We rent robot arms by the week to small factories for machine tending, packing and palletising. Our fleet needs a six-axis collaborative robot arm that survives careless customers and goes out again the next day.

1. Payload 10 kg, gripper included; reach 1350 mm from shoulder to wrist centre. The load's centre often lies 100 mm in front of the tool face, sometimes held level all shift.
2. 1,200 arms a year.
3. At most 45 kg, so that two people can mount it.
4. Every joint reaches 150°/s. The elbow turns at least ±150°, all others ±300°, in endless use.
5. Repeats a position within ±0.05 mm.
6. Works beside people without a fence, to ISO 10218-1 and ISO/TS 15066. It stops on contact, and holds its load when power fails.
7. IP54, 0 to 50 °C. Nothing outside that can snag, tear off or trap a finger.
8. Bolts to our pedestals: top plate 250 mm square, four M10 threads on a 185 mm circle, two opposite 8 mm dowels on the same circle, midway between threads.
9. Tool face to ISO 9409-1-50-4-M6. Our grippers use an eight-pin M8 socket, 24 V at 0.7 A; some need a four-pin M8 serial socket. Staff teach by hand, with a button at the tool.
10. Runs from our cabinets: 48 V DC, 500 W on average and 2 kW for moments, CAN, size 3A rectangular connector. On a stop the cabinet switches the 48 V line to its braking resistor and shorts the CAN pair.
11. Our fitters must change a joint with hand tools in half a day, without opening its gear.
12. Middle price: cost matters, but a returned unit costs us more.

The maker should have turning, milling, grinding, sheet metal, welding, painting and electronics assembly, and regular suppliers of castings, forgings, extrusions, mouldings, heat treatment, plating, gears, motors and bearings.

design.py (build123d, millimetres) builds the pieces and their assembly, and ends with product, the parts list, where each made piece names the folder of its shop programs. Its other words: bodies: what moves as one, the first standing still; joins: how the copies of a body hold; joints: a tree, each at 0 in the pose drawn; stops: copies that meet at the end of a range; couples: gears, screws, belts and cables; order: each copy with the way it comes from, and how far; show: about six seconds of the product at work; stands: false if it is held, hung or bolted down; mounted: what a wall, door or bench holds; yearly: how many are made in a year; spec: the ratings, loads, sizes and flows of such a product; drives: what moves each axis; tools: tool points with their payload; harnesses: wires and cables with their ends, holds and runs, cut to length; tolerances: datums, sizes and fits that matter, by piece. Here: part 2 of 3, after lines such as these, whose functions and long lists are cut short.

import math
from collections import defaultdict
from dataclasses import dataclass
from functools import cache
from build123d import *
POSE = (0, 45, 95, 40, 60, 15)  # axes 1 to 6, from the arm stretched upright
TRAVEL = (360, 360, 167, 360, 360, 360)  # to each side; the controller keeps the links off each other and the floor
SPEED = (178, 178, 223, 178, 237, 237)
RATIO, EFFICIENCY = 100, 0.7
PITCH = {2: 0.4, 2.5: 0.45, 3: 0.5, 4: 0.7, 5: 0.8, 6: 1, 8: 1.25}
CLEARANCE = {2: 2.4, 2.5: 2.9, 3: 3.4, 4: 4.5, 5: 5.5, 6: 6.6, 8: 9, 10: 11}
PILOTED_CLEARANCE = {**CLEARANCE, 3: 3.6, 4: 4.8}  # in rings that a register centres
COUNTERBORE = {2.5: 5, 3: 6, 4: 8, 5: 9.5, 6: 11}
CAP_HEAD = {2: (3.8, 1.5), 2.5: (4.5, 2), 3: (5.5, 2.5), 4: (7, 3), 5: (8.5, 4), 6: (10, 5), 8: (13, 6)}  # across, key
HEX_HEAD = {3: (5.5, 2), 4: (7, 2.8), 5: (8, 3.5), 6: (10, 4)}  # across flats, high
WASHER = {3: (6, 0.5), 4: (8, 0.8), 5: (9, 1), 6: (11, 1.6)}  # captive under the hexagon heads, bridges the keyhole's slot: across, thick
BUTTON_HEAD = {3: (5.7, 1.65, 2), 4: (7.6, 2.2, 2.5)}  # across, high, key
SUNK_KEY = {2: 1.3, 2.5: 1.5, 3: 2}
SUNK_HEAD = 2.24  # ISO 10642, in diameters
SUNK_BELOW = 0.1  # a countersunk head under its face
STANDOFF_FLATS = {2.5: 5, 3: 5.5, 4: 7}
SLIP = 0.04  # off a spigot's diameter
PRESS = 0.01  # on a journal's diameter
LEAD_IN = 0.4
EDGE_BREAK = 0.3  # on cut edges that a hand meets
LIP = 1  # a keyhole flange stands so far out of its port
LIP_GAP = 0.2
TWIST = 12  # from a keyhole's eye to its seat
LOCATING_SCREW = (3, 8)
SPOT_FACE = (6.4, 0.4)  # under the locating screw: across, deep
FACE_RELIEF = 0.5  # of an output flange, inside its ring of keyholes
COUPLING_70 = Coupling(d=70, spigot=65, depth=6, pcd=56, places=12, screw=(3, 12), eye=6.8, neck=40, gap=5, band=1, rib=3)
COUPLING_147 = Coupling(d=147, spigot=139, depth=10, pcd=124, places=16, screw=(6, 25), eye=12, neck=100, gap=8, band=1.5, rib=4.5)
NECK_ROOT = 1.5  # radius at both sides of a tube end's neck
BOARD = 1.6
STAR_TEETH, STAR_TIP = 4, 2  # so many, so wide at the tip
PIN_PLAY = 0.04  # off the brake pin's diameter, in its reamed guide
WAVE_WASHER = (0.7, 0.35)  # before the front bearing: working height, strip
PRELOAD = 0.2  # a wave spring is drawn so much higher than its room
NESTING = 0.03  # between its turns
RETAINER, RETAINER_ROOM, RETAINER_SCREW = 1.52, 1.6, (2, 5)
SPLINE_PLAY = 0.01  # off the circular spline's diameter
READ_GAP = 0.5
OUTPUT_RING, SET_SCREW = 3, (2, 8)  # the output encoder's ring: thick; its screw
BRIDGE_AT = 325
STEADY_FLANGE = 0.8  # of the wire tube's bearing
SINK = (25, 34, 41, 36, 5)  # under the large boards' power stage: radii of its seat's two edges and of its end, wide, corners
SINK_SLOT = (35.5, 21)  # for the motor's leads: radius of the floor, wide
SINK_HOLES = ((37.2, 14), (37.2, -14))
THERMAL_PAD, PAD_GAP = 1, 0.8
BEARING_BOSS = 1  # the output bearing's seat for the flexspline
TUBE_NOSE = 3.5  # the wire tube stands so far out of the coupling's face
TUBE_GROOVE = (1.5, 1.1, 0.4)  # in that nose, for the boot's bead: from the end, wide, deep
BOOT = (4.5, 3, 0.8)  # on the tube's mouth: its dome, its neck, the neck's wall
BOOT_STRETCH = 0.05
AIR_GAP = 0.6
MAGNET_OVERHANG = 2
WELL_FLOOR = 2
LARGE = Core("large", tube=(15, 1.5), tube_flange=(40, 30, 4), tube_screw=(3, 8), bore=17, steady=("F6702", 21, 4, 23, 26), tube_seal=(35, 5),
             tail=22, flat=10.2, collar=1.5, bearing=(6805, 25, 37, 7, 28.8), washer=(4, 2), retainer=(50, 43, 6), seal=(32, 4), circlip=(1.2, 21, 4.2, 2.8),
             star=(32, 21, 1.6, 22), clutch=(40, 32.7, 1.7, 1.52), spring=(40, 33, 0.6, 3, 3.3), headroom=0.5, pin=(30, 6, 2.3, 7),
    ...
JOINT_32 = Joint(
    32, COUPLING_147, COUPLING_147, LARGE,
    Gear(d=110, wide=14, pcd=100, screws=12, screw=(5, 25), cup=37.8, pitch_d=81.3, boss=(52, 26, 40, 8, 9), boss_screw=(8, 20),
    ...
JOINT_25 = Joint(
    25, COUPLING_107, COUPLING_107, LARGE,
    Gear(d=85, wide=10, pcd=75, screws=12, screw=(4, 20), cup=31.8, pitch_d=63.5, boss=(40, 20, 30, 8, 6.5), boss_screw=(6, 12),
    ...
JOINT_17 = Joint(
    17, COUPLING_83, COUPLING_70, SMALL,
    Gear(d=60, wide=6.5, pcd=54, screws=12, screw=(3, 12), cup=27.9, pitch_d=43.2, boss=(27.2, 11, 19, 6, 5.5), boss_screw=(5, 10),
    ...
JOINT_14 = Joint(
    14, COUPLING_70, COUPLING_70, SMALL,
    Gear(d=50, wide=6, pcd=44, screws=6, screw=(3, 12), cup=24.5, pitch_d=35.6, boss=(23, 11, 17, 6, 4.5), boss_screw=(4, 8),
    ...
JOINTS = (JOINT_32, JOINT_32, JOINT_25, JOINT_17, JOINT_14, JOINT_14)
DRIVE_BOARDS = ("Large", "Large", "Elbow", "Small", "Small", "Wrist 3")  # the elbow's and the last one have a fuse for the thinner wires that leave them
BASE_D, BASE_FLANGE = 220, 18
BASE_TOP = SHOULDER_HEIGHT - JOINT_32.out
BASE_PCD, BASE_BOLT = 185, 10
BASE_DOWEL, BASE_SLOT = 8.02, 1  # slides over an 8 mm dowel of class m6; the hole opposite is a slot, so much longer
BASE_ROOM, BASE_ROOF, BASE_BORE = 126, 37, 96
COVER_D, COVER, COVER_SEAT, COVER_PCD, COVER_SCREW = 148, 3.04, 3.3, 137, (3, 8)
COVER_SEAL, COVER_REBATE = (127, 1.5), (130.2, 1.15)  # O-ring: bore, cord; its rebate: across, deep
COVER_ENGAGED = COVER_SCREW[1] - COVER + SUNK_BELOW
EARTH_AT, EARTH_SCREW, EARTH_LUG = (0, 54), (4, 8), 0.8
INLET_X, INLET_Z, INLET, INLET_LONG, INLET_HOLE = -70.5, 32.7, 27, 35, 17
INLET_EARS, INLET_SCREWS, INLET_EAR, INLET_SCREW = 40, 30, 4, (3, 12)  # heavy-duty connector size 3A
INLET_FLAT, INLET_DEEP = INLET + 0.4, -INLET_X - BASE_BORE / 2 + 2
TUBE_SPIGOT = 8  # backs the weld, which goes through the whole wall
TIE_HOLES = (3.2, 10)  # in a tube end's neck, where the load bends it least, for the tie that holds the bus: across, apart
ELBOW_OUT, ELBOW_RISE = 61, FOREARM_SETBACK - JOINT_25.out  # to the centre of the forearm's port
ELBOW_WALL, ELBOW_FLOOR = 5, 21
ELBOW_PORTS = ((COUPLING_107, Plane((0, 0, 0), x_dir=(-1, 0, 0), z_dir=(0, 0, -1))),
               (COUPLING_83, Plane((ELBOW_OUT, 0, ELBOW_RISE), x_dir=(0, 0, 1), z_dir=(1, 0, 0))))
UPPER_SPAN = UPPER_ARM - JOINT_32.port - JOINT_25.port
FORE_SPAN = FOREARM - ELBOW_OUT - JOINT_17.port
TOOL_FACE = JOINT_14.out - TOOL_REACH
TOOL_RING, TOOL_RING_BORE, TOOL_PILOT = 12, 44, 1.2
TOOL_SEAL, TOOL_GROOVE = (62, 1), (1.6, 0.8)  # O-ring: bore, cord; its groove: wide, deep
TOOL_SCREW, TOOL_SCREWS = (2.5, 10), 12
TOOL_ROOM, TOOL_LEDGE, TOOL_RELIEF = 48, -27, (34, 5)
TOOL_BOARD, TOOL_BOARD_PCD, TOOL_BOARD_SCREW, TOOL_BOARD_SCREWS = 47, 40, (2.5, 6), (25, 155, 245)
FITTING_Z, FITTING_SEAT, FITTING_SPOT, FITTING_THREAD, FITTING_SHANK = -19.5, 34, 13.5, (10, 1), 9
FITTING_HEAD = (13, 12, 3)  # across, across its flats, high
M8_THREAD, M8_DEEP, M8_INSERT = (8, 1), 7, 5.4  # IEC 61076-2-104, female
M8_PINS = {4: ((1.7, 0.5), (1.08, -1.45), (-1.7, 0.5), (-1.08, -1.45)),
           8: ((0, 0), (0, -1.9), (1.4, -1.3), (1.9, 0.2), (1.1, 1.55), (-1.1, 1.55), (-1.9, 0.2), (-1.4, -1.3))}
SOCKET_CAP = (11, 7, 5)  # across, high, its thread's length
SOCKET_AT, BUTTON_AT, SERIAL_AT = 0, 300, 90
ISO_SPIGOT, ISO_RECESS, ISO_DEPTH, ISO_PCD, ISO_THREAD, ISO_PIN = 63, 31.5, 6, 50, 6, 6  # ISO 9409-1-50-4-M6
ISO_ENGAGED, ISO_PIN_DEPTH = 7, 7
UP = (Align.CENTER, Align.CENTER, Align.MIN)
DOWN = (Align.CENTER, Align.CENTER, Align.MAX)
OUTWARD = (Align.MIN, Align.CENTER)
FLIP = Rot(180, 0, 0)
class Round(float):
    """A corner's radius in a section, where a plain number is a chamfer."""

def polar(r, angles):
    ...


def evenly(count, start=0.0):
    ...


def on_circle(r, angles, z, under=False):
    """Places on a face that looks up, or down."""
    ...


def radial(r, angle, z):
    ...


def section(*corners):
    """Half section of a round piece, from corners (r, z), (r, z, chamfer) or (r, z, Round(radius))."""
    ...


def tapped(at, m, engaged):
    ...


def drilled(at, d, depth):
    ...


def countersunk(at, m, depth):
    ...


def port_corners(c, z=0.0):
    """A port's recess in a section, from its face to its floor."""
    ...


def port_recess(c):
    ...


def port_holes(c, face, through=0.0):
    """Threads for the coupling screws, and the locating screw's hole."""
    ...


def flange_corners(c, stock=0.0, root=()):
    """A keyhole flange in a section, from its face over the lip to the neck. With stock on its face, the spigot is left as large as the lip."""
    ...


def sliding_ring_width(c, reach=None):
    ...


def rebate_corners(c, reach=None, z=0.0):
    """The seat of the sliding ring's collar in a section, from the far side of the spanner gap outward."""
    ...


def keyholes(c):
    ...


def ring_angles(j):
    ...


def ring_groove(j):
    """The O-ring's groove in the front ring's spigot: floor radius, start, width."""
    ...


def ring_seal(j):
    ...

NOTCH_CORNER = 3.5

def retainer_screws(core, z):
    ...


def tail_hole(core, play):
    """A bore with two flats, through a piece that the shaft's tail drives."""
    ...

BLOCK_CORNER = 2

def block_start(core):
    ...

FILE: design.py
@cache
def make_solenoid_block(core):
    """Tempered steel. Bridges the star's teeth, takes the blow on the brake pin in its reamed guide, and holds the potted solenoid."""
    (end, wide, high, floor), start = core.block, block_start(core)
    with BuildPart() as block:
        with BuildSketch():
            with Locations((start, 0)):
                RectangleRounded(end - start, wide, BLOCK_CORNER, align=OUTWARD)
        extrude(amount=high)
        Box(2 * core.foot, wide, core.star_room, align=UP, mode=Mode.SUBTRACT)
        drilled([Pos(core.pin[0], 0, high)], core.solenoid[2], high - core.star_room - floor)
        drilled([Pos(core.pin[0], 0, high)], core.pin[1], high)
        drilled([Pos(x, y, high) for x, y in core.block_holes], CLEARANCE[core.block_screw[0]], high)
        drilled([Pos(x, y, high) for x, y in core.dowel_holes], core.dowel[0], high)
    return block.part


def bridge_outline(core):
    end, wide = core.block[0], core.steady[4]
    with BuildSketch() as outline:
        Circle(wide / 2)
        Rectangle(end, wide, align=OUTWARD)
        fillet(outline.vertices().group_by(Axis.X)[-1], BLOCK_CORNER)
    return outline.sketch


@cache
def make_tube_bridge(core):
    """Reaches between the two encoder rings, and holds the bearing on which the wire tube's end and the output's ring run true."""
    screws = [Pos(x, y, core.bridge_top) for x, y in core.bridge_holes]
    with BuildPart() as bridge:
        extrude(bridge_outline(core), core.bridge_top, dir=(0, 0, 1))
        Box(2 * core.foot, core.steady[4], core.tongue, align=UP, mode=Mode.SUBTRACT)
        drilled([Pos(0, 0, core.bridge_top)], core.steady[1] - PRESS, core.bridge_top)
        chamfer(bridge.faces().sort_by(Axis.Z)[-1].inner_wires()[0].edges(), 0.3)
        drilled(screws, CLEARANCE[core.screw[0]], core.bridge_top)
        drilled(screws, COUNTERBORE[core.screw[0]], core.bridge_top - core.ears)
    return bridge.part


SINK_TOP = LARGE.standoff[1] - PAD_GAP


def sink_outline():
    start, _, end, wide, corner = SINK
    with BuildSketch() as outline:
        with Locations((start, 0)):
            Rectangle(end - start, wide, align=OUTWARD)
        fillet(outline.vertices().group_by(Axis.X)[-1], corner)
        with Locations((SINK_SLOT[0], 0)):
            RectangleRounded(end, SINK_SLOT[1], NOTCH_CORNER, align=OUTWARD, mode=Mode.SUBTRACT)
    return outline.sketch


@cache
def make_heat_sink():
    """Leads the power stage's heat past the brake star into the bearing plate, and so to the housing."""
    (_, edge, end, wide, _), ears = SINK, LARGE.ears
    with BuildPart() as sink:
        extrude(sink_outline(), SINK_TOP, dir=(0, 0, 1))
        Box(2 * LARGE.foot, wide, LARGE.star_room, align=UP, mode=Mode.SUBTRACT)
        with Locations((edge, 0, ears)):
            Box(end, wide, SINK_TOP, align=(Align.MIN, Align.CENTER, Align.MIN), mode=Mode.SUBTRACT)
        drilled([Pos(x, y, ears) for x, y in SINK_HOLES], CLEARANCE[LARGE.screw[0]], ears)
    return sink.part


@cache
def make_thermal_pad():
    start, edge, _, wide, _ = SINK
    with BuildPart() as pad:
        Box(edge - start, wide, THERMAL_PAD, align=(Align.MIN, Align.CENTER, Align.MAX))
    return pad.part


BOARD_CORNER = 1.5


def board_notches(core):
    """In the drive board's edge, for the bus wires, the brake's and encoder's leads and the cap posts: angle, radius of the floor, width."""
    r = core.board / 2
    post = min(j.post[3] for j in JOINTS if j.core is core) - 3.5
    return [(0, r - 4, core.wire_notch - 4), (core.brake_at, r - 4.5, 5), (core.head_at, r - 4.5, 6), *((a, post, 7.5) for a in core.posts)]


@cache
def make_drive_board(core):
    with BuildPart() as board:
        with BuildSketch():
            Circle(core.board / 2)
            Circle(core.grommet[0] / 2, mode=Mode.SUBTRACT)
            for angle, floor, wide in board_notches(core):
                with Locations(*on_circle(floor, [angle], 0)):
                    RectangleRounded(core.board / 2, wide, BOARD_CORNER, align=OUTWARD, mode=Mode.SUBTRACT)
            with Locations(*polar(core.standoff[3], core.standoffs)):
                Circle(core.standoff[0] / 2 + 0.1, mode=Mode.SUBTRACT)
            with Locations(*on_circle(core.pads[0], [core.leads_at], 0)), GridLocations(1, core.pads[1], 1, 3):
                Circle(core.pads[2] / 2, mode=Mode.SUBTRACT)
        extrude(amount=BOARD)
    return board.part


# ================================================================ base, tubes, elbow piece and tool end
BASE_PORT = Pos(0, 0, BASE_TOP) * Rot(0, 0, 90)


def base_section():
    c, seat, rebate, floor = COUPLING_147, COVER_D / 2 + 0.3, COVER_REBATE[0] / 2, COVER_SEAT + COVER_REBATE[1]
    return section((seat, 0), (BASE_D / 2, 0, 1), (BASE_D / 2, BASE_FLANGE, Round(3)), (c.d / 2, BASE_FLANGE, Round(1)), (c.d / 2, BASE_TOP, 0.3),
                   *port_corners(c, BASE_TOP), (BASE_BORE / 2, BASE_TOP - c.depth, 1), (BASE_BORE / 2, BASE_ROOF, 1), (BASE_ROOM / 2, BASE_ROOF, Round(2)),
                   (BASE_ROOM / 2, floor), (rebate, floor), (rebate, COVER_SEAT), (seat, COVER_SEAT))


def inlet_screws(out=0.0):
    return [Pos(0, side * INLET_SCREWS / 2, 0) * radial(out - INLET_X, 180, INLET_Z) for side in (1, -1)]


@cache
def make_base():
    with BuildPart() as base:
        revolve(base_section(), Axis.Z)
        port_holes(COUPLING_147, BASE_PORT)
        drilled(on_circle(BASE_PCD / 2, evenly(4, 45), BASE_FLANGE), CLEARANCE[BASE_BOLT], BASE_FLANGE)
        drilled(on_circle(BASE_PCD / 2, [90], BASE_FLANGE), BASE_DOWEL, BASE_FLANGE)
        with BuildSketch():  # the slot points at the round hole, and takes up what the dowels' distance varies
            with Locations((0, -BASE_PCD / 2)):
                SlotCenterToCenter(BASE_SLOT, BASE_DOWEL, rotation=90)
        extrude(amount=BASE_FLANGE, mode=Mode.SUBTRACT)
        tapped(on_circle(COVER_PCD / 2, evenly(4, 45), COVER_SEAT, under=True), COVER_SCREW[0], COVER_ENGAGED)
        tapped([Pos(*EARTH_AT, BASE_ROOF) * FLIP], EARTH_SCREW[0], EARTH_SCREW[1] - EARTH_LUG)
        with Locations((INLET_X, 0, INLET_Z)):  # flat for the connector
            Box(10, BASE_D, INLET_FLAT, align=(Align.MAX, Align.CENTER, Align.CENTER), mode=Mode.SUBTRACT)
        drilled([radial(-INLET_X, 180, INLET_Z)], INLET_HOLE, INLET_DEEP)
        drilled(inlet_screws(), INLET_SCREW[0], 12)
    return base.part


@cache
def make_base_cover():
    with BuildPart() as cover:
        Cylinder(COVER_D / 2, COVER, align=UP)
        countersunk(on_circle(COVER_PCD / 2, evenly(4, 45), 0, under=True), COVER_SCREW[0], COVER)
    return cover.part


def tube_end_section(e, stock=0.0):
    """With stock, as turned: face, register and keyholes of a link's two ends are cut in line after welding."""
    c, r, bore = e.coupling, e.tube[0] / 2, e.bore / 2
    spigot, end = r - e.tube[1] - 0.1, e.seam + TUBE_SPIGOT
    root = Round(NECK_ROOT)
    return section((bore, -c.depth - stock, 1 + stock), *flange_corners(c, stock, [root]), (c.neck / 2, c.gap, root), *rebate_corners(c, e.band),
                   (c.d / 2, e.collar, Round(3)), (r, e.cone, Round(e.cone - e.collar)), (r, e.seam), (spigot, e.seam), (spigot, end, 1), (spigot - 4, end),
                   (spigot - 4, e.floor, Round(2)), (bore, e.floor, 1))


def tie_holes(e):
    return [Pos(0, side * TIE_HOLES[1] / 2, 0) * radial(e.coupling.neck / 2, 0, e.tie) for side in (1, -1)]


def tie_hole_depth(e):
    return (e.coupling.neck - e.bore) / 2 + 3


@cache
def make_tube_end(e):
    with BuildPart() as end:
        revolve(tube_end_section(e), Axis.Z)
        keyholes(e.coupling)
        drilled(tie_holes(e), TIE_HOLES[0], tie_hole_depth(e))
    return end.part


@cache
def elbow_body(wall=0.0, stock=0.0):
    """A reducing bend: round sections fan out from the throat. With wall, the same so much smaller."""
    (big, first), (small, second) = ELBOW_PORTS
    land, fan = 5, 6
    pivot = Vector(ELBOW_OUT - land, 0, land)
    with BuildPart() as bend:
        for k in range(fan + 1):
            cos, sin = math.cos(math.pi / 2 * k / fan), math.sin(math.pi / 2 * k / fan)
            throat = pivot + Vector((big.d / 2 - pivot.X) * cos, 0, (ELBOW_RISE - small.d / 2 - land) * sin)
            back = pivot + Vector((-big.d / 2 - pivot.X) * cos, 0, (ELBOW_RISE + small.d / 2 - land) * sin)
            across = throat - back
            with BuildSketch(Plane((throat + back) / 2, x_dir=across, z_dir=across.cross(Vector(0, 1, 0)))):
                Circle(across.length / 2 - wall)
        loft()
        for c, face in ELBOW_PORTS:
            end = bend.faces().filter_by(GeomType.PLANE).sort_by_distance(face.origin)[0]
            extrude(end, land + stock, dir=face.z_dir)
    return bend.part


@cache
def elbow_room(past=0.0):
    """The cored passage: wide in the bend, narrow through the two screw rings."""
    inside = elbow_body(ELBOW_WALL)
    with BuildPart() as room:
        add(inside)
        for c, face in ELBOW_PORTS:
            split(bisect_by=face.offset(-ELBOW_FLOOR), keep=Keep.BOTTOM)
        for c, face in ELBOW_PORTS:
            with Locations(face.offset(past)):
                Cylinder(c.neck / 2, past + ELBOW_FLOOR + 1, align=DOWN)
    return room.part


@cache
def make_elbow_piece():
    body, room = elbow_body(), elbow_room()
    with BuildPart() as elbow:
        add(body)
        add(room, mode=Mode.SUBTRACT)
        for c, face in ELBOW_PORTS:
            add(face * port_recess(c), mode=Mode.SUBTRACT)
            port_holes(c, face.location)
    return elbow.part


TOOL_SCREW_ANGLES = evenly(TOOL_SCREWS, 180 / TOOL_SCREWS)
TOOL_ENGAGED = TOOL_SCREW[1] + SUNK_BELOW - TOOL_RING + COUPLING_70.depth


def tool_ring_section():
    c, pilot, bore = COUPLING_70, (TOOL_ROOM - SLIP) / 2, TOOL_RING_BORE / 2
    return section((bore, -TOOL_RING - TOOL_PILOT), (pilot, -TOOL_RING - TOOL_PILOT, 0.3), (pilot, -TOOL_RING), (c.d / 2, -TOOL_RING, 0.3), (c.d / 2, 0, 0.3),
                   *port_corners(c), (bore, -c.depth, LEAD_IN))


@cache
def make_tool_ring():
    c = COUPLING_70
    with BuildPart() as ring:
        revolve(tool_ring_section(), Axis.Z)
        port_holes(c, Pos(), through=TOOL_RING - c.depth)
        countersunk(on_circle(c.pcd / 2, TOOL_SCREW_ANGLES, -c.depth), TOOL_SCREW[0], TOOL_RING - c.depth)
    return ring.part


def tool_flange_section(recess=ISO_RECESS, spigot=ISO_SPIGOT):
    r, step, floor = COUPLING_70.d / 2, TOOL_FACE + ISO_DEPTH, TOOL_LEDGE - TOOL_RELIEF[1]
    return section((0, step), (recess / 2, step), (recess / 2, TOOL_FACE, 0.5), (spigot / 2, TOOL_FACE, 0.5), (spigot / 2, step), (r, step, 1),
                   (r, -TOOL_RING, 0.3), (TOOL_ROOM / 2, -TOOL_RING, LEAD_IN), (TOOL_ROOM / 2, TOOL_LEDGE), (TOOL_RELIEF[0] / 2, TOOL_LEDGE),
                   (TOOL_RELIEF[0] / 2, floor), (0, floor))


def tool_face_holes(angles):
    return on_circle(ISO_PCD / 2, angles, TOOL_FACE, under=True)


TOOL_THREADS, TOOL_PIN_HOLE = tool_face_holes(evenly(4, 45)), tool_face_holes([0])


@cache
def make_tool_flange():
    r = COUPLING_70.d / 2
    fittings = [radial(r, angle, FITTING_Z) for angle in (SOCKET_AT, BUTTON_AT, SERIAL_AT)]
    with BuildPart() as flange:
        revolve(tool_flange_section(), Axis.Z)
        tapped(TOOL_THREADS, ISO_THREAD, ISO_ENGAGED)
        drilled(TOOL_PIN_HOLE, ISO_PIN, ISO_PIN_DEPTH)
        drilled(TOOL_PIN_HOLE, ISO_PIN - 0.2, ISO_PIN_DEPTH + 0.6)
        for mouths, across in ((TOOL_THREADS, ISO_THREAD), (TOOL_PIN_HOLE, ISO_PIN)):
            with Locations(*mouths):
                Cone(across / 2, across / 2 + EDGE_BREAK, EDGE_BREAK, align=DOWN, mode=Mode.SUBTRACT)
        tapped(on_circle(COUPLING_70.pcd / 2, TOOL_SCREW_ANGLES, -TOOL_RING), TOOL_SCREW[0], TOOL_ENGAGED)
        tapped(on_circle(TOOL_BOARD_PCD / 2, TOOL_BOARD_SCREWS, TOOL_LEDGE), TOOL_BOARD_SCREW[0], TOOL_BOARD_SCREW[1] - BOARD)
        with BuildSketch(Plane.XY.offset(-TOOL_RING)):
            Circle((sum(TOOL_SEAL) + TOOL_GROOVE[0]) / 2)
            Circle((sum(TOOL_SEAL) - TOOL_GROOVE[0]) / 2, mode=Mode.SUBTRACT)
        extrude(amount=-TOOL_GROOVE[1], mode=Mode.SUBTRACT)
        drilled(fittings, FITTING_SPOT, r - FITTING_SEAT)
        drilled(fittings, FITTING_THREAD[0], r - TOOL_ROOM / 2 + 1)
    return flange.part


@cache
def make_tool_board():
    with BuildPart() as board:
        with BuildSketch():
            Circle(TOOL_BOARD / 2)
            with Locations(*polar(TOOL_BOARD_PCD / 2, TOOL_BOARD_SCREWS)):
                Circle(TOOL_BOARD_SCREW[0] / 2 + 0.1, mode=Mode.SUBTRACT)
        extrude(amount=BOARD)
    return board.part


# ================================================================ bought units
@cache
def make_circular_spline(g):
    r, teeth = (g.d - SPLINE_PLAY) / 2, 0.501 * g.pitch_d  # the fine teeth are drawn as smooth faces
    with BuildPart() as ring:
        revolve(section((teeth, 0), (r, 0, 0.5), (r, g.wide, 0.5), (teeth, g.wide)), Axis.Z)
        drilled(on_circle(g.pcd / 2, evenly(g.screws), g.wide), PILOTED_CLEARANCE[g.screw[0]], g.wide)
    return ring.part


@cache
def make_flexspline(g):
    (d, bore, _, _, thick), r, t = g.boss, 0.4965 * g.pitch_d, 0.012 * g.pitch_d
    teeth = g.cup - g.wide
    with BuildPart() as cup:
        revolve(section((bore / 2, 0), (d / 2, 0), (d / 2, t / 2), (r - t / 2, t / 2, 3.5 * t), (r - t / 2, teeth - t), (r, teeth), (r, g.cup - 0.5),
                        (r - 1.5 * t, g.cup - 0.5), (r - 1.5 * t, 1.5 * t, 3 * t), (d / 2, 1.5 * t), (d / 2, thick), (bore / 2, thick)), Axis.Z)
        drilled(boss_screws(g, thick), g.boss_screw[0], thick)
    return cup.part


def tube_seal_seat(core):
    """Before the wave generator's face, clear of the shaft's nose."""
    return -core.nose - 0.5


@cache
def make_wave_generator(j):
    g, bore, seal, seat = j.gear, j.core.tail / 2, j.core.tube_seal[0] / 2, tube_seal_seat(j.core)
    r, balls, ball, wide, mouth = 0.475 * g.pitch_d, 0.41 * g.pitch_d, 0.03 * g.pitch_d, g.wide - 0.5, seat - j.core.tube_seal[1]
    with BuildPart() as cam:
        revolve(section((bore, 0), (seal - 1, 0), (seal - 1, seat), (seal, seat), (seal, mouth, 0.3), (seal + 1.5, mouth), (seal + 1.5, 0), (balls - ball, 0),
                        (balls - ball, 1), (balls + ball, 1), (balls + ball, 0), (r, 0, 0.6), (r, wide), (bore, wide, 0.5)), Axis.Z)
        with Locations((j.core.flat + SLIP / 2, 0, 0)):
            Box(bore - j.core.flat, bore, wide - 0.5, align=(Align.MIN, Align.CENTER, Align.MIN))
    return cam.part


def raceway(j, play=0.0):
    """The inner ring's V, from the front face to the back; the outer ring's is as deep, and ends 1.6 mm or more short of the screw holes."""
    r, deep, wide = j.rollers[0] / 2 + play, j.rollers[1] / math.sqrt(2), j.bearing[1]
    return [(r, 0), (r, wide / 2 - deep), (r - deep, wide / 2), (r, wide / 2 + deep), (r, wide)]


@cache
def make_roller_outer_ring(j):
    d, wide, pcd, _, _ = j.bearing
    with BuildPart() as ring:  # the row of rollers is drawn as a ridge of this ring
        revolve(section(*raceway(j, 0.06), (d / 2, wide, 0.6), (d / 2, 0, 0.6)), Axis.Z)
        drilled(on_circle(pcd / 2, ring_angles(j), wide), PILOTED_CLEARANCE[j.ring_screw[0]], wide)
    return ring.part


def roller_threads(j):
    """In the output bearing's inner ring, for the flange: places, thread, depth."""
    return on_circle(j.hub[0] / 2, evenly(j.hub[1]), 0, under=True), j.hub_screw[0], j.hub_engaged + 2


def boss_screws(g, z, under=False):
    return on_circle(g.boss[2] / 2, evenly(g.boss[3]), z, under)


@cache
def make_roller_inner_ring(j):
    wide, bore, pilot = j.bearing[1], j.core.bore / 2, j.hub[2] / 2
    boss, spigot, seat = j.gear.boss[0] / 2, (j.gear.boss[1] - 0.02) / 2, j.bearing[1] + BEARING_BOSS
    with BuildPart() as ring:
        revolve(section((pilot, 0, 0.5), *raceway(j), (boss, wide), (boss, seat), (spigot, seat), (spigot, seat + 2, 0.5), (bore, seat + 2),
                        (bore, j.boss_sunk), (pilot, j.boss_sunk)), Axis.Z)
        drilled(*roller_threads(j))
        drilled(boss_screws(j.gear, seat), CLEARANCE[j.gear.boss_screw[0]], seat)
    return ring.part


@cache
def make_stator(m):
    with BuildPart() as stack:
        with BuildSketch():
            Circle(m.d / 2)
            Circle(m.gap_d / 2, mode=Mode.SUBTRACT)
            with PolarLocations(m.gap_d / 2, m.slots):
                Rectangle(2.4, 1.2, mode=Mode.SUBTRACT)
        extrude(amount=m.stack)
        chamfer(stack.edges().filter_by(GeomType.CIRCLE).group_by(SortBy.RADIUS)[-1], 0.3)
    return stack.part


@cache
def make_windings(m):
    inner, outer = m.gap_d / 2 + 1.3, m.d / 2 - m.rim
    with BuildPart() as windings:
        for root, end in ((0, -m.winding), (m.stack, m.stack + m.winding)):
            revolve(section((inner, root), (outer, root), (outer, end, 0.3 * m.winding), (inner, end, 0.3 * m.winding)), Axis.Z)
    return windings.part


@cache
def make_rotor(m):
    r, long = m.gap_d / 2 - AIR_GAP, m.stack + 2 * MAGNET_OVERHANG
    with BuildPart() as rotor:
        revolve(section((m.bore / 2, 0, LEAD_IN), (r, 0), (r, long), (m.bore / 2, long, LEAD_IN)), Axis.Z)
        with PolarLocations(r, m.slots + 2):  # between the magnets
            Box(r - m.bore / 2, 0.5, long, align=UP, mode=Mode.SUBTRACT)
    return rotor.part


@cache
def make_ball_ring(core, outer):
    _, bore, d, wide, between = core.bearing
    seat, race = (d / 2, between / 2 + 0.05) if outer else (bore / 2, between / 2)
    with BuildPart() as ring:  # the row of balls is drawn as a ridge of the outer ring
        revolve(section((race, 0), (seat, 0, 0.3), (seat, wide, 0.3), (race, wide), (race, 0.7 * wide), (race - 0.2 * wide, wide / 2, Round(0.2 * wide)),
                        (race, 0.3 * wide)), Axis.Z)
    return ring.part


@cache
def make_steady_ring(core, outer):
    _, d, wide, flange, _ = core.steady
    bore, under = core.tube[0] / 2, wide - STEADY_FLANGE
    race = bore + 0.9 + 0.05 * outer
    seat = [(d / 2, 0, 0.2), (d / 2, under), (flange / 2, under), (flange / 2, wide)] if outer else [(bore, 0, 0.2), (bore, wide, 0.2)]
    with BuildPart() as ring:  # the row of balls is drawn as a ridge of the outer ring
        revolve(section((race, 0), *seat, (race, wide), (race, wide / 2 + 0.6), (race - 0.4, wide / 2, Round(0.6)), (race, wide / 2 - 0.6)), Axis.Z)
    return ring.part


@cache
def make_wave_spring(d, bore, strip, waves, room, turns=1):
    pitch, r, steps = strip + NESTING, (d + bore) / 4, 12
    swing = (room + PRELOAD - strip - (turns - 1) * pitch) / 2
    with BuildPart() as wave:
        for k in range(steps + 1):
            with BuildSketch(Plane.XZ.rotated((0, 0, 360 * k / steps / waves))):
                with Locations((r, swing * math.cos(2 * math.pi * k / steps))):
                    Rectangle((d - bore) / 2, strip)
        loft()
    with BuildPart() as spring:
        with Locations(*[(0, 0, room / 2 + (n - (turns - 1) / 2) * pitch) for n in range(turns)]), PolarLocations(0, waves):
            add(wave.part)
        if turns > 1:  # the strip's step from turn to turn is drawn as a post
            with Locations(*on_circle(r, [90 / waves], room / 2)):
                Box(1, 1, (turns - 1) * pitch)
    return spring.part


def wave_washer_sizes(core):
    room, strip = WAVE_WASHER
    return core.bearing[2] - 0.6, core.bearing[2] - 4.5, strip, core.washer[0], room


def make_wave_washer(core):
    return make_wave_spring(*wave_washer_sizes(core))


def make_brake_spring(j):
    return make_wave_spring(*j.core.spring, j.spring[0])


@cache
def make_lip_seal(shaft, d, wide):  # thin section; the lip is drawn as the shaft spreads it
    lip, r = shaft / 2, d / 2
    with BuildPart() as seal:
        revolve(section((lip + 0.6, 0), (r, 0, 0.3), (r, wide), (r - 1, wide), (r - 1, 1), (lip + 1.4, 1), (lip + 1, wide - 0.3), (lip, wide - 0.3),
                        (lip, wide - 1)), Axis.Z)
    return seal.part


@cache
def make_o_ring(bore, cord):
    with BuildPart() as ring:
        Torus((bore + cord) / 2, cord / 2)
    return ring.part


@cache
def make_circlip(core):
    thick, groove, lug, back = core.circlip
    r, gap = groove / 2, 3.4
    with BuildPart() as clip:
        with BuildSketch():
            with Locations((0, 0.2 * back)):
                Circle(r + 0.8 * back)
            Rectangle(gap + 2 * lug, r + lug, align=(Align.CENTER, Align.MAX))
            Circle(r + lug, mode=Mode.INTERSECT)
            Circle(r, mode=Mode.SUBTRACT)
            Rectangle(gap, r + lug, align=(Align.CENTER, Align.MAX), mode=Mode.SUBTRACT)
            across = (gap + lug) / 2
            with Locations(*[(side * across, -math.sqrt((r + lug / 2) ** 2 - across ** 2)) for side in (1, -1)]):
                Circle(lug / 4, mode=Mode.SUBTRACT)
        extrude(amount=thick)
    return clip.part


SOLENOID_END = 1


@cache
def make_solenoid(core):
    (d, long, _), pin, armature = core.solenoid, core.pin[1] / 2 + 0.1, core.pin[3] / 2 + 0.1  # wider than the guide, so that no blow reaches it
    with BuildPart() as case:
        revolve(section((pin, 0), (d / 2, 0, 0.3), (d / 2, long), (0, long), (0, long - SOLENOID_END), (armature, long - SOLENOID_END),
                        (armature, SOLENOID_END), (pin, SOLENOID_END)), Axis.Z)
    return case.part


@cache
def make_brake_pin(core):
    """The solenoid's plunger, drawn pulled in. Without current its spring drops it through the star's thickness in the 3 ms between two teeth at top speed."""
    (_, d, stroke, armature), top = core.pin, core.solenoid[1] - SOLENOID_END
    r, tip = (d - PIN_PLAY) / 2, -core.block[3]
    with BuildPart() as pin:
        revolve(section((0, tip), (r, tip, 0.1), (r, SOLENOID_END + stroke), (armature / 2, SOLENOID_END + stroke), (armature / 2, top), (0, top)), Axis.Z)
    return pin.part


@cache
def make_spring_pin(d, long):
    with BuildPart() as pin:
        revolve(section((0.3 * d, 0), (d / 2, 0, 0.1 * d), (d / 2, long, 0.1 * d), (0.3 * d, long)), Axis.Z)
        Box(d, 0.1 * d, long, align=(Align.MIN, Align.CENTER, Align.MIN), mode=Mode.SUBTRACT)
    return pin.part


@cache
def make_motor_ring(core):
    """The motor encoder's, by which the joint is positioned. Its rim seats the brake's spring, its pilot centres it, and the circlip lies in its recess."""
    (d, web, long), thick, recess = core.ring, core.shaft_end - core.ring_seat, core.tail / 2 + core.circlip[2] + 0.4
    pilot = core.spring[1] / 2 - 0.15
    with BuildPart() as ring:
        revolve(section((0, -long), (pilot, -long, 0.3), (pilot, 0), (d / 2, 0), (d / 2, thick), (recess, thick), (recess, web), (0, web)), Axis.Z)
        tail_hole(core, 0)
    return ring.part


def set_screw_hole(core):
    return radial(core.ring[0] / 2, 180, OUTPUT_RING / 2), SET_SCREW[0], (core.ring[0] - core.tube[0]) / 2 + 0.2


@cache
def make_output_ring(core):
    """The output encoder's, which tells the motor's turn after switching on. Its collar stands on the tube bearing's inner ring, and so sets its gap."""
    bore, r = (core.tube[0] + SLIP / 2) / 2, core.ring[0] / 2
    at, m, deep = set_screw_hole(core)
    with BuildPart() as ring:
        revolve(section((bore, -READ_GAP), (bore + 0.7, -READ_GAP), (bore + 0.7, 0), (r, 0), (r, OUTPUT_RING), (bore, OUTPUT_RING, 0.3)), Axis.Z)
        drilled([at], m, deep)
    return ring.part


@cache
def make_read_head(core):
    """Its tongue lies between the motor's ring and the output's, with a sensor on each side."""
    end, high = core.block[0], core.ears
    tip = core.steady[4] / 2 + 0.5
    with BuildPart() as head:
        with BuildSketch():
            with Locations((core.foot, 0)):
                RectangleRounded(end - core.foot, 19, 1.5, align=OUTWARD)
        extrude(amount=high)
        with Locations((core.foot, 0)):
            Box(end - core.foot, 7, core.tongue, align=(Align.MIN, Align.CENTER, Align.MIN))
        with BuildSketch(Plane.XY.offset(core.tongue)):
            with Locations((tip, 0)):
                Rectangle(end - tip, 7, align=OUTWARD)
                RectangleRounded(core.foot - tip - 1, 14, 1.5, align=OUTWARD)
        extrude(amount=core.steady[2])
        drilled([Pos(x, y, high) for x, y in core.head_holes], CLEARANCE[core.screw[0]], high)
    return head.part


GROMMET_FLANGE = 1.5


@cache
def make_board_grommet(core, bundle):
    """Grips the wires, so that no twist reaches their terminals."""
    hole, r, bore = (d / 2 for d in (*core.grommet, bundle))
    low, high, tube = -GROMMET_FLANGE, BOARD + GROMMET_FLANGE, core.tube[0] / 2
    roof = low + core.tube_tip - 0.1  # of the hollow over the wire tube's end
    with BuildPart() as grommet:
        revolve(section((bore, roof, 0.4), (tube - 0.4, roof), (tube + 0.3, low), (r, low, 0.8), (r, 0), (hole, 0), (hole, BOARD), (r, BOARD), (r, high, 0.8),
                        (bore, high, 1)), Axis.Z)
    return grommet.part

@cache
def make_tube_boot(core, bundle):
    """Guards the wires from the tube's mouth. Its bead lies in the tube's groove, it is bonded on, and a tie draws its neck onto the wires."""
    (dome, neck, wall), tube, bore = BOOT, (1 - BOOT_STRETCH) * core.tube[0] / 2, bundle / 2
    start, wide, deep = TUBE_GROOVE
    far, near = TUBE_NOSE - start, TUBE_NOSE - start - wide
    with BuildPart() as boot:
        revolve(section((tube, 0), (tube + 2, 0), (tube + 1.4, dome, 1), (bore + wall, dome), (bore + wall, dome + neck), (bore, dome + neck),
                        (bore, TUBE_NOSE), (tube, TUBE_NOSE), (tube, far), (tube - deep, far), (tube - deep, near + deep), (tube, near)), Axis.Z)
    return boot.part


@cache
def make_base_connector():
    """Bulkhead housing with its insert and latch; z out of the base, x down."""
    with BuildPart() as connector:
        with BuildSketch():
            RectangleRounded(INLET, INLET_EARS, 3)
        extrude(amount=INLET_EAR)
        with BuildSketch():
            RectangleRounded(INLET, INLET, 2)
        extrude(amount=INLET_LONG)
        with BuildSketch(Plane.XY.offset(INLET_LONG)):
            RectangleRounded(INLET - 6, INLET - 6, 1.5)
        extrude(amount=-3, mode=Mode.SUBTRACT)
        drilled([Pos(x, y, INLET_LONG - 3) for x in (-6, 0, 6) for y in (-4, 4)], 3, 8)
        drilled([Pos(0, side * INLET_SCREWS / 2, INLET_EAR) for side in (1, -1)], CLEARANCE[INLET_SCREW[0]], INLET_EAR)
        drilled([Pos(0, side * INLET_SCREWS / 2, INLET_LONG) for side in (1, -1)], COUNTERBORE[INLET_SCREW[0]], INLET_LONG - INLET_EAR)
        for y in (INLET / 2, -INLET / 2 - 1.2):  # the latch's cheeks
            with BuildSketch(Plane.XZ.offset(y)):
                with Locations((0, INLET_LONG)):
                    Polygon((3.5, -12), (9, -12), (15, 4), (15, 14), (11, 14), (9.5, 1), (6.5, 0), (6.5, 5), (3.5, 5), align=None)
            extrude(amount=1.2)
        with Locations((15, 0, INLET_LONG + 13.5)):  # its thumb plate
            Box(10, INLET + 2.4, 2)
    return connector.part


@cache
def make_tool_fitting(pins):
    """An M8 panel socket with so many pins, or with none the push button."""
    d, flats, high = FITTING_HEAD
    with BuildPart() as fitting:
        Cylinder(d / 2, high, align=UP)
        chamfer(fitting.edges().sort_by(Axis.Z)[-1], 0.3)
        Box(d, flats, high, align=UP, mode=Mode.INTERSECT)
        Cylinder(FITTING_THREAD[0] / 2, FITTING_SHANK, align=DOWN)
        if pins:
            drilled([Pos(0, 0, high)], M8_THREAD[0], M8_DEEP)
            with Locations((0, 0, high - M8_DEEP)):
                Cylinder(M8_INSERT / 2, M8_DEEP - 0.5, align=UP)
            drilled([Pos(x, y, high) for x, y in M8_PINS[pins]], 1 if pins == 4 else 0.6, M8_DEEP - 1)
        else:
            Cylinder(4, high + 0.6, align=UP)
    return fitting.part


@cache
def make_socket_cap():  # its diamond knurl is drawn straight
    d, high, long = SOCKET_CAP
    bore, r = M8_INSERT / 2 + 0.2, M8_THREAD[0] / 2
    with BuildPart() as cap:
        revolve(section((0, 0), (bore, 0), (bore, -long), (r, -long, 0.5), (r, 0), (d / 2, 0), (d / 2, high, 0.6), (0, high)), Axis.Z)
        with PolarLocations(d / 2, 30):
            Box(0.55, 0.55, high, rotation=(0, 0, 45), align=UP, mode=Mode.SUBTRACT)
    return cap.part


# ================================================================ screws and standoffs
def shank(m, long):
    return [(0, -long), (m / 2, -long, 0.12 * m)]


def key_socket(key, top, deep):
    with BuildSketch(Plane.XY.offset(top)) as socket:
        RegularPolygon(key / 2, 6, major_radius=False)
    extrude(socket.sketch, -deep, mode=Mode.SUBTRACT)


@cache
def make_cap_screw(m, long):
    d, key = CAP_HEAD[m]
    with BuildPart() as screw:
        revolve(section(*shank(m, long), (m / 2, 0), (d / 2, 0), (d / 2, m, 0.1 * m), (0, m)), Axis.Z)
        key_socket(key, m, 0.55 * m)
    return screw.part


@cache
def make_hex_screw(m, long):
    (flats, high), (d, washer) = HEX_HEAD[m], WASHER[m]
    with BuildPart() as screw:
        with BuildSketch(Plane.XY.offset(washer)):
            RegularPolygon(flats / 2, 6, major_radius=False)
        extrude(amount=high)
        revolve(section(*shank(m, long - washer), (m / 2, 0), (d / 2, 0), (d / 2, washer), (0, washer)), Axis.Z)
    return screw.part


@cache
def make_sunk_screw(m, long):
    r = SUNK_HEAD * m / 2
    with BuildPart() as screw:
        revolve(section(*shank(m, long), (m / 2, m / 2 - r), (r, 0), (0, 0)), Axis.Z)
        key_socket(SUNK_KEY[m], 0, 0.44 * m)
    return screw.part


@cache
def make_button_screw(m, long):
    d, high, key = BUTTON_HEAD[m]
    with BuildPart() as screw:
        revolve(section(*shank(m, long), (m / 2, 0), (d / 2, 0), (d / 2, 0.15 * high), (0.43 * d, 0.55 * high), (0.22 * d, high), (0, high)), Axis.Z)
        key_socket(key, high, 0.6 * high)
    return screw.part


@cache
def make_set_screw(m, long):
    with BuildPart() as screw:
        revolve(section(*shank(m, long), (m / 2, 0), (0, 0)), Axis.Z)
        key_socket(0.45 * m, 0, 0.78 * m)
    return screw.part


STANDOFF_THREAD = 8


@cache
def make_standoff(m, long, stud):
    with BuildPart() as standoff:
        with BuildSketch():
            RegularPolygon(STANDOFF_FLATS[m] / 2, 6, major_radius=False, rotation=30)
        extrude(amount=long)
        Cylinder(m / 2, stud, align=DOWN)
        drilled([Pos(0, 0, long)], m, STANDOFF_THREAD)
    return standoff.part


# ================================================================ pieces
ORANGE, BLACK, ANODISED, CAP_BLACK = "#f59c48 paint", "#1f2023 paint", "#26272b anodised aluminium", "#33353a plastic"
A356 = "aluminium A356"  # the castings are heat treated to T6 before they are machined, which no step says
AL6061 = "aluminium 6061-T6"
pieces, places, joins = {}, defaultdict(list), []
LINKS = ("base", "shoulder", "upper arm", "forearm", "wrist 1", "wrist 2", "tool end")
AXES = ("base", "shoulder", "elbow", "wrist 1", "wrist 2", "wrist 3")
bodies = defaultdict(list, {link: [] for link in LINKS})


def made(name, material, finish, **more):
    pieces[name] = {"folder": name.lower().replace(" ", "_"), "material": material, "finish": finish, **more}
    return name


def bought(name, sold_as, material=None, finish=None, grams=None, **more):
    entry = {"bought": sold_as, "material": material, "finish": finish, "grams": grams, **more}
    pieces[name] = {word: value for word, value in entry.items() if value is not None}
    return name


def thread(at, m, long, male=False, pitch=None):
    return {"male": male, "d": m, "pitch": pitch or PITCH[m], "from": point(at), "to": point(at, z=-long)}


def cap_screw(size):
    return bought("Socket screw M{}x{}, thread lock".format(*size), "ISO4762 M{}x{}".format(*size), finish="blackened steel")


def sunk_screw(size):
    return bought("Countersunk screw M{}x{}, thread lock".format(*size), "ISO10642 M{}x{}".format(*size), finish="stainless steel")


def button_screw(size):  # liquid thread lock would crack the caps; the head seals on the well's floor
    return bought("Button screw M{}x{}, nylon patch".format(*size), "ISO7380 M{}x{}".format(*size), finish="stainless steel")


def o_ring(name, size):
    return bought(name, "ORING {:g}x{:g}".format(*size), "rubber NBR")


def standoff(m, long, stud):
    return bought(f"Standoff M{m}x{long}", f"male-female hexagon standoff M{m} x {long} + {stud}, {STANDOFF_FLATS[m]} across flats, brass", "brass", "nickel",
                  round(0.0072 * STANDOFF_FLATS[m] ** 2 * long, 1), threads=[thread(Pos(), m, stud, male=True), thread(Pos(0, 0, long), m, STANDOFF_THREAD)])


def point(frame, x=0.0, y=0.0, z=0.0):
    return [round(v, 3) for v in (frame * Pos(x, y, z)).position]


def way(frame, x=0.0, y=0.0, z=0.0):
    return [round(v, 6) for v in (frame * Pos(x, y, z)).position - frame.position]


def put(name, body, frame, at=(Pos(),)):
    """Places copies of a piece in a frame, on a body, and gives their names."""
    first = len(places[name]) + 1
    places[name] += [frame * place for place in at]
    copies = [f"{name}-{n}" for n in range(first, len(places[name]) + 1)]
    bodies[body] += copies
    return copies


def join(first, second, how):
    joins.append([first[0], second[0], how])


def step(copies, frame=None, travel=0.0):
    """The copies come in along the frame's z, from above, or from below if travel is negative."""
    return {"put": copies, **({"from": way(frame, z=math.copysign(1, travel)), "travel": abs(travel)} if travel else {})}


def group(name, steps, frame, travel):
    return [{"group": name, "steps": steps}, step([f"@{name}"], frame, travel)]


# ================================================================ the chain of frames
def port_of(module, j):
    return module * j.port_plane.location


def module_on_port(port, j, toward):
    """A module whose output flange sits in this port, and whose own port looks that way."""
    return Plane((port * Pos(0, 0, j.out)).position, x_dir=toward, z_dir=Plane(port).z_dir).location


def module_on_flange(flange, j):
    """A module whose port takes this flange."""
    return flange * j.port_plane.location.inverse()


def output_of(module, j, toward):
    """The port that a module's output goes into, with its locating screw that way."""
    return Plane((module * Pos(0, 0, -j.out)).position, x_dir=toward, z_dir=Plane(module).z_dir).location


def leaning(degrees):
    return Vector(0, 0, 1).rotate(Axis.Y, degrees)


FRONT = Vector(0, -1, 0)
upper_way, fore_way, wrist_way = leaning(-POSE[1]), leaning(POSE[2] - POSE[1]), leaning(POSE[3] + POSE[2] - POSE[1])
tool_way = FRONT.rotate(Axis((0, 0, 0), wrist_way), POSE[4])
module_1 = module_on_port(BASE_PORT, JOINT_32, FRONT)
module_2 = module_on_port(port_of(module_1, JOINT_32), JOINT_32, upper_way)
upper_foot = port_of(module_2, JOINT_32)
upper_head = upper_foot * Pos(0, 0, UPPER_SPAN) * FLIP
module_3 = module_on_flange(upper_head, JOINT_25)
elbow_port = output_of(module_3, JOINT_25, -fore_way)
elbow = elbow_port * ELBOW_PORTS[0][1].location.inverse()
fore_foot = elbow * ELBOW_PORTS[1][1].location
fore_head = fore_foot * Pos(0, 0, FORE_SPAN) * FLIP
module_4 = module_on_flange(fore_head, JOINT_17)
module_5 = module_on_flange(output_of(module_4, JOINT_17, -wrist_way), JOINT_14)
module_6 = module_on_flange(output_of(module_5, JOINT_14, -tool_way), JOINT_14)
tool = output_of(module_6, JOINT_14, tool_way.cross(wrist_way)) * Rot(0, 0, -POSE[5])
MODULES = (module_1, module_2, module_3, module_4, module_5, module_6)
OUTPUTS = (BASE_PORT, port_of(module_1, JOINT_32), elbow_port, port_of(module_5, JOINT_14), port_of(module_6, JOINT_14), tool)

joints, couples, drives, stops, fitted = [], [], [], [], []


def stand_screws(c, port, body):
    m, long = c.screw
    screw = bought(f"Coupling screw M{m}x{long}, thread lock", f"hexagon screw M{m} x {long} with captive washer, ISO 10644, class 10.9", "alloy steel", "blackened steel",
                   threads=[thread(Pos(), m, long - WASHER[m][1], male=True)])
    return step(put(screw, body, port, on_circle(c.pcd / 2, c.angles, LIP)), port, 25)


def couple(name, c, port, port_body, flange, flange_body, flange_moves, reach=None):
    """The heads, a turn loose, go through the keyholes; a twist, the locating screw, and an open spanner tightens them through the gap, which ring and band close."""
    sense, side = (1 if flange_moves else -1), port * radial(c.d / 2 - SPOT_FACE[1], 0, -c.depth / 2)
    ring = put(made("Wide sliding ring" if reach else f"Sliding ring {c.d}", "acetal (POM)", "black plastic", flexible=True), flange_body,
               port * Pos(0, 0, LIP_GAP + sliding_ring_width(c, reach)) * FLIP)
    band = put(made("Wide sealing band" if reach else f"Sealing band {c.d}", "rubber NBR", "black rubber"), flange_body, port)
    join(ring, flange, "press")
    join(band, ring, "press")
    return [{**step([f"@{name}"], port, 30 * sense), "turn": {"at": point(port), "axis": way(port, z=1), "angle": -TWIST * sense}},
            step(put(cap_screw(LOCATING_SCREW), port_body, side), side, 12),
            {"put": ring, "in_place": "opened"}, {"put": band, "in_place": "opened"}]  # the band is endless: it waits on the housing and is stretched across


def build_joint(n):
    """Places every piece of module n but the cap with its gasket and screws, and gives the group in which it is built."""
    j, frame, output, axis = JOINTS[n], MODULES[n], OUTPUTS[n], AXES[n]
    k, g, m = j.core, j.gear, j.motor
    backwards = n < 2  # modules 1 and 2 turn on their own output flanges
    case, out = (LINKS[n + 1], LINKS[n]) if backwards else (LINKS[n], LINKS[n + 1])
    spin, clutch, pin_body = f"{axis} rotor", f"{axis} brake star", f"{axis} brake pin"
    turned = output * Pos(0, 0, j.out)
    size = f"{k.name.capitalize()}"

    def at(z, angle=0.0):
        return frame * Pos(0, 0, z) * Rot(0, 0, angle)

    def rear(copies, travel=40):
        return step(copies, frame, travel)

    def front(copies, travel=40):
        return step(copies, frame, -travel)

    # housing and motor
    housing = put(made(f"Housing {j.size}", A356, ORANGE), case, frame)
    shaft_seal = put(bought(f"{size} shaft seal", "rotary lip seal {} x {} x {}, nbr".format(k.bearing[1], *k.seal), "rubber NBR", "black rubber", k.seal[1] - 2),
                     case, at(j.web_front + k.seal[1]) * FLIP)
    motor = f"frameless torque motor {m.d} x {m.stack}, bore {m.bore}, {m.torque} N m, 48 V, wound for {m.rpm} rpm at {m.amps} A"
    stator = put(bought(f"Motor stator {j.size}", motor, "laminated silicon steel", "steel", m.grams[0]), case, at(j.stator_seat))
    windings = put(bought(f"Motor windings {j.size}", motor, "copper, potted", "copper", m.grams[1]), case, at(j.stator_seat))
    rotor = put(bought(f"Motor rotor {j.size}", motor, "steel ring with neodymium magnets", "nickel", m.grams[2]), spin, at(j.stator_seat - MAGNET_OVERHANG))
    shaft = put(made(f"Motor shaft {j.size}", "stainless steel 420", "stainless steel"), spin, frame)
    shielded = "deep groove ball bearing {}ZZ, {} x {} x {}, clearance C3, greased".format(*k.bearing)  # the press fit on the shaft takes up part of the clearance
    inner, outer = (bought(f"Bearing {k.bearing[0]} {ring} ring", shielded, "bearing steel", "bright steel") for ring in ("inner", "outer"))
    balls = [put(inner, spin, at(z)) + put(outer, case, at(z)) for z in (j.front_bearing, j.rear_bearing)]
    wave_sizes = "{} x {} x {}, {} waves, {} high at work, {} high when free".format(*wave_washer_sizes(k), k.washer[1])
    wave = put(bought(f"{size} wave washer", f"wave spring washer for bearing {k.bearing[0]}, {wave_sizes}, 40 N", "spring steel", "bright steel", flexible=True),
               case, at(j.front_bearing - WAVE_WASHER[0]))
    plate = put(made(f"Bearing plate {j.size}", AL6061, "aluminium"), case, frame)
    plate_screws = put(cap_screw(j.plate_screw), case, frame, on_circle(j.plate_pcd / 2, k.plate_screws, j.plate_top - j.plate_sunk))
    retainer = put(made(f"{size} bearing retainer", "stainless steel 304", "stainless steel"), case, at(j.retainer_seat))
    retaining = put(sunk_screw(RETAINER_SCREW), case, frame, retainer_screws(k, j.retainer_seat + RETAINER - SUNK_BELOW))
    join(shaft_seal, housing, "press")
    join(stator, housing, "glue")  # epoxy, cured hot so that the housing shrinks onto it
    join(rotor, shaft, "glue")
    for bearing in balls:
        join(bearing, shaft, "press")
    steps = [step(housing), front(shaft_seal, j.nose), rear(stator + windings, j.top), rear(wave, j.top),
             *group(spin, [step(shaft), rear(rotor, j.top), front(balls[0])], frame, 1.3 * j.top),
             rear(plate, j.rim), rear(plate_screws), rear(balls[1]), rear(retainer), rear(retaining)]

    # brake star and the motor's encoder ring
    deck, brake_at, head_at, bridge_at, sink_at = (at(j.plate_top, angle) for angle in (0, k.brake_at, k.head_at, BRIDGE_AT, k.leads_at))
    clip = bought(f"{size} circlip", f"shaft circlip DIN 471 {k.tail} x {k.circlip[0]}, groove {k.circlip[1]} x {k.circlip[0] + 0.1:g}", "spring steel",
                  "blackened spring steel", flexible=True)
    brake_hub = put(made(f"{size} brake hub", "phosphor bronze", "bronze"), spin, deck)
    star = put(made(f"{size} brake star", "stainless steel 420", "stainless steel"), clutch, at(j.plate_top + k.star_seat, k.brake_at + 180 / STAR_TEETH))
    washer = put(made(f"{size} friction washer", "phosphor bronze", "bronze"), spin, at(j.plate_top + k.star_top))
    nested = "nested wave spring {} x {} x {}, {} waves, {} high at work, {} turns, {} high when free, {} N".format(*k.spring, *j.spring)
    spring = put(bought(f"Brake wave spring {j.size}", nested, "spring steel", "bright steel", flexible=True), spin, at(j.plate_top + k.spring_seat))
    star_clip = put(clip, spin, at(j.plate_top + k.clip_seat))
    encoder = f"dual magnetic encoder {k.ring[0]}, motor 17 bit, output absolute 20 bit with a Wiegand counter that keeps its turns without power, 3.3 V"
    motor_ring = put(bought(f"{size} motor encoder ring", encoder, "mild steel S235", "blackened steel"), spin, at(j.plate_top + k.ring_seat))
    join(motor_ring, shaft, "press")  # ahead of the gear, so that the shaft's nose stands on the anvil and no force passes the bearings
    join(star_clip, shaft, "snap")
    steps += [rear(brake_hub), rear(star), rear(washer), rear(spring), rear(motor_ring), rear(star_clip)]

    # gear and output
    gear = f"strain wave reducer, {g.series} hollow cup set {j.size}, {RATIO} to 1, {g.limits[0]} N m, bore {k.tail} with a flat"
    rollers = f"bolted crossed roller bearing for gear size {j.size}, {j.bearing[0]} x {j.bearing[1]}, rollers {j.rollers[1]} on {j.rollers[0]}, {j.bearing[4]} kN"
    cam_at = j.web_front - g.wide
    spline = put(bought(f"Circular spline {j.size}", gear, "cast iron", "grey steel", g.grams[0]), case, at(cam_at))
    spline_screws = put(cap_screw(g.screw), case, frame, on_circle(g.pcd / 2, evenly(g.screws), cam_at, under=True))
    cam = put(bought(f"Wave generator {j.size}", gear, "bearing steel", "bright steel", g.grams[2]), spin, at(cam_at))
    cam_clip = put(clip, spin, at(cam_at - k.circlip[0]))
    tube_seal = put(bought(f"{size} tube seal", "rotary lip seal {} x {} x {}, nbr".format(k.tube[0], *k.tube_seal), "rubber NBR", "black rubber", k.tube_seal[0] / 6),
                    spin, at(cam_at + tube_seal_seat(k)) * FLIP)
    cup = put(bought(f"Flexspline {j.size}", gear, "alloy steel", "bright steel", g.grams[1],
                     threads=[thread(hole, g.boss_screw[0], g.boss[4]) for hole in boss_screws(g, 0, under=True)]), out, turned * Pos(0, 0, j.bearing_seat + BEARING_BOSS))
    cup_screws = put(cap_screw(g.boss_screw), out, turned, boss_screws(g, j.bearing_face + j.boss_sunk, under=True))
    race = put(bought(f"Output bearing {j.size} outer ring", rollers, "bearing steel", "bright steel"), case, at(j.bearing_face))
    holes, *tap = roller_threads(j)
    hub = put(bought(f"Output bearing {j.size} inner ring", rollers, "bearing steel", "bright steel", threads=[thread(hole, *tap) for hole in holes]),
              out, turned * Pos(0, 0, j.bearing_face))
    ring = put(made(f"Front ring {j.size}", AL6061, ANODISED), case, frame)
    lip_seal = put(bought(f"Output seal {j.size}", "rotary lip seal {} x {} x {}, nbr".format(*j.seal), "rubber NBR", "black rubber", j.seal[0] / 10),
                   case, at(j.ring_face + 1))
    _, start, wide = ring_groove(j)
    cord = put(o_ring(f"O ring {j.size}", ring_seal(j)), case, at(start + wide / 2))  # sealant on the ring's face closes the screw holes; no join says so
    ring_screws = put(cap_screw(j.ring_screw), case, frame, on_circle(j.bearing[2] / 2, ring_angles(j), j.ring_face + j.ring_sunk, under=True))
    # flange sealant under the output flange and the tube's flange keeps the gear's grease from their screw holes; no join says so
    flange = put(made(f"Output flange {j.size}", AL6061, ANODISED if j.output is j.coupling else ORANGE), out, output)
    flange_screws = put(cap_screw(j.hub_screw), out, turned, on_circle(j.hub[0] / 2, evenly(j.hub[1]), j.flange_face + j.hub_sunk, under=True))
    tube_flange = put(made(f"{size} tube flange", AL6061, "aluminium"), out, turned * Pos(0, 0, j.flange_face + FACE_RELIEF))
    tube = put(made(f"Wire tube {j.size}", "stainless steel 304", "stainless steel"), out, turned * Pos(0, 0, j.flange_face - TUBE_NOSE))
    boot = put(bought(f"{size} tube boot {j.bundle}", f"rubber cable boot with a bead, for {k.tube[0]} mm tube, neck {j.bundle}", "rubber", "black rubber"),
               out, turned * Pos(0, 0, j.flange_face) * FLIP)
    tube_screws = put(sunk_screw(k.tube_screw), out, turned,
                      on_circle(k.tube_flange[1] / 2, evenly(k.tube_flange[2]), j.flange_face + FACE_RELIEF + SUNK_BELOW, under=True))
    join(cam, shaft, "press")  # the fit centres it, the flat drives it, shoulder and circlip take its thrust
    join(cam_clip, shaft, "snap")  # circlips are spread with pliers and spring into their grooves
    join(lip_seal, ring, "press")
    join(tube_seal, cam, "press")
    join(tube, tube_flange, "press")
    join(boot, tube, "glue")  # toughened cyanoacrylate takes the wires' twist, the bead their pull
    # cup and circular spline are meshed on the bench, and slide in plain view over the slowly turned wave generator; the output bearing follows
    steps += [front(cam, j.nose), front(cam_clip, j.nose), front(tube_seal, j.nose),
              *group(f"{axis} splines", [step(spline), front(cup, 20)], frame, -j.nose - 10), front(spline_screws, j.nose),
              front(hub + race, j.nose), front(cup_screws),
              *group(f"{axis} front ring", [step(ring), rear(lip_seal, 15), rear(cord, 15)], frame, -20), front(ring_screws),
              front(flange), front(flange_screws, 50),
              *group(f"{axis} wire tube", [step(tube), front(tube_flange, 15), front(boot, 15)], frame, -j.tube_length - 5), front(tube_screws, 15)]

    # brake pin, encoders and board
    block = put(made(f"{size} solenoid block", "alloy steel 42CrMo4", "blackened steel"), case, brake_at)
    block_screws = put(cap_screw(k.block_screw), case, brake_at, [Pos(x, y, k.block[2]) for x, y in k.block_holes])
    dowels = put(bought("Spring pin {}x{}".format(*k.dowel), "slotted spring pin ISO 8752, {} x {}".format(*k.dowel), "spring steel", "blackened steel"),
                 case, brake_at, [Pos(x, y, -k.dowel[1] / 2) for x, y in k.dowel_holes])
    pull = "pull solenoid {} x {}, 12 V 2 W, stroke {}, return spring {} to {} N, pulls in with {} N on a 0.1 s pulse from 48 V".format(*k.solenoid[:2], k.pin[2], *k.pull)
    pocket = brake_at * Pos(k.pin[0], 0, k.star_room + k.block[3])
    solenoid = put(bought(f"{size} brake solenoid", pull, "zinc steel", "zinc steel"), case, pocket)
    pin = put(bought(f"{size} brake pin", pull, "hardened steel", "bright steel"), pin_body, pocket)
    head = put(bought(f"{size} encoder head", encoder, "PBT-GF30", "dark green plastic"), case, head_at)
    head_screws = put(cap_screw(k.screw), case, head_at, [Pos(x, y, k.ears) for x, y in k.head_holes])
    bridge = put(made(f"{size} tube bridge", AL6061, "aluminium"), case, bridge_at)
    bridge_screws = put(cap_screw(k.screw), case, bridge_at, [Pos(x, y, k.ears) for x, y in k.bridge_holes])
    flanged = "flanged ball bearing {}ZZ, {tube} x {} x {}".format(*k.steady, tube=k.tube[0])
    steady = [put(bought(f"{size} tube bearing {ring} ring", flanged, "bearing steel", "bright steel"), body, at(j.plate_top + k.tongue))
              for ring, body in (("inner", out), ("outer", case))]
    output_ring = put(bought(f"{size} output encoder ring", encoder, "mild steel S235", "blackened steel", threads=[thread(*set_screw_hole(k))]),
                      out, at(j.plate_top + k.output_ring))
    key_way = at(j.plate_top + k.output_ring) * radial(k.tube[0] / 2 + SET_SCREW[1], 180, OUTPUT_RING / 2)
    set_screw = put(bought("Set screw M{}x{}, thread lock".format(*SET_SCREW), "ISO4026 M{}x{}".format(*SET_SCREW), finish="blackened steel"), out, key_way)
    legs = put(standoff(*k.standoff[:3]), case, deck, on_circle(k.standoff[3], k.standoffs, 0))
    posts = put(standoff(*j.post[:3]), case, deck, on_circle(j.post[3], k.posts, 0))
    board = put(made(f"{DRIVE_BOARDS[n]} drive board", "FR4", "green"), case, at(j.board_z))
    grommet = put(bought(f"{size} board grommet {j.bundle}", "split rubber grommet for a {} mm hole, flange {}, bore {}".format(*k.grommet, j.bundle),
                         "rubber", "black rubber", flexible=True), case, at(j.board_z))
    board_screws = put(cap_screw((k.standoff[0], k.standoff[2] + 2)), case, frame, on_circle(k.standoff[3], k.standoffs, j.board_z + BOARD))
    join(solenoid, block, "glue")
    for dowel in dowels:
        join([dowel], plate, "press")
    join(steady[1], bridge, "press")
    steps += [rear(dowels), *group(f"{axis} brake", [step(block), rear(solenoid + pin, 20)], frame, 40), rear(block_screws), rear(head), rear(head_screws),
              *group(f"{axis} bridge", [step(bridge), rear(steady[0] + steady[1], 10)], frame, 40), rear(bridge_screws),  # the tube centres it, the screws hold it there
              rear(output_ring), step(set_screw, key_way, 15), rear(legs), rear(posts)]
    if k is LARGE:
        sink = put(made("Heat sink", AL6061, "aluminium"), case, sink_at)
        pad = put(bought("Thermal pad", f"thermal pad {SINK[3]} x {SINK[1] - SINK[0]} x {THERMAL_PAD}, 5 W/mK, insulating, self-adhesive", "silicone", "grey rubber"),
                  case, sink_at * Pos(SINK[0], 0, k.standoff[1]))
        join(pad, sink, "glue")
        steps += [rear(sink), rear(put(cap_screw(k.screw), case, sink_at, [Pos(x, y, k.ears) for x, y in SINK_HOLES])), rear(pad)]
    steps += [*group(f"{axis} board", [step(board), rear(grommet, 10)], frame, 40), rear(board_screws, 30),
              stand_screws(j.coupling, port_of(frame, j), case)]

    hinge = {"type": "hinge", "at": point(frame), "axis": way(frame, z=1)}
    pose = POSE[n] * POSE_SENSE[n]
    joints.append({"name": axis, "on": LINKS[n], "moves": LINKS[n + 1], **hinge, "range": [-TRAVEL[n] - pose, TRAVEL[n] - pose]})
    joints.append({"name": spin, "on": case, "moves": spin, **hinge})
    joints.append({"name": clutch, "on": spin, "moves": clutch, **hinge, "holds_by": washer + star})  # it slips in a hard stop and spares the gear
    joints.append({"name": pin_body, "type": "slide", "on": case, "moves": pin_body, "at": point(pocket), "axis": way(frame, z=-1), "range": [0, k.pin[2]],
                   "holds_by": solenoid + pin})  # current holds it in; its spring holds it out
    stops.extend({"joint": pin_body, "at": end, "between": pin + solenoid} for end in (0, k.pin[2]))
    couples.append({"follows": spin, "drive": axis, "ratio": RATIO if backwards else -RATIO, "between": cam + cup, "unit": True})
    drives.append({"joint": axis, "by": stator + rotor, "rated": j.torque[0], "peak": j.torque[1], "speed": SPEED[n], "brake": True})
    fitted.append({"case": case, "out": out, "housing": housing[0], "flange": flange, "board": board[0], "windings": windings[0], "solenoid": solenoid[0],
                   "head": head[0], "grommet": grommet[0], "boot": boot[0], "wired": board_screws[0]})
    return {"group": f"{axis} module", "steps": steps}


def close_joint(n):
    j, frame, case = JOINTS[n], MODULES[n], fitted[n]["case"]
    gasket = put(made(f"Cap gasket {j.size}", "foam", "black foam"), case, frame * j.rim_plane().location)
    cap = put(made(f"Cap {j.size}", "PC-ABS", CAP_BLACK), case, frame)
    screws = put(button_screw((j.post[0], 8)), case, frame, on_circle(j.post[3], j.core.posts, j.post_top + WELL_FLOOR))
    return [step(gasket, frame, j.top), step(cap, frame, j.top), step(screws, frame, 20)]


def build_tube(name, body, tube, foot, head):
    """A tube with its two ends, TIG welded, dressed flush and then painted."""
    (foot_name, foot_end, foot_at), (head_name, _, head_at) = foot, head
    pipe = put(made(tube, AL6061, ORANGE), body, foot_at * Pos(0, 0, foot_end.seam))
    ends = [put(made(end, AL6061, ORANGE), body, at) for end, at in ((foot_name, foot_at), (head_name, head_at))]
    for end in ends:
        join(end, pipe, "weld")
    return {"group": name, "steps": [step(pipe), step(ends[0], foot_at, -20), step(ends[1], head_at, -20)]}, ends


INLET_AT = radial(-INLET_X, 180, INLET_Z)
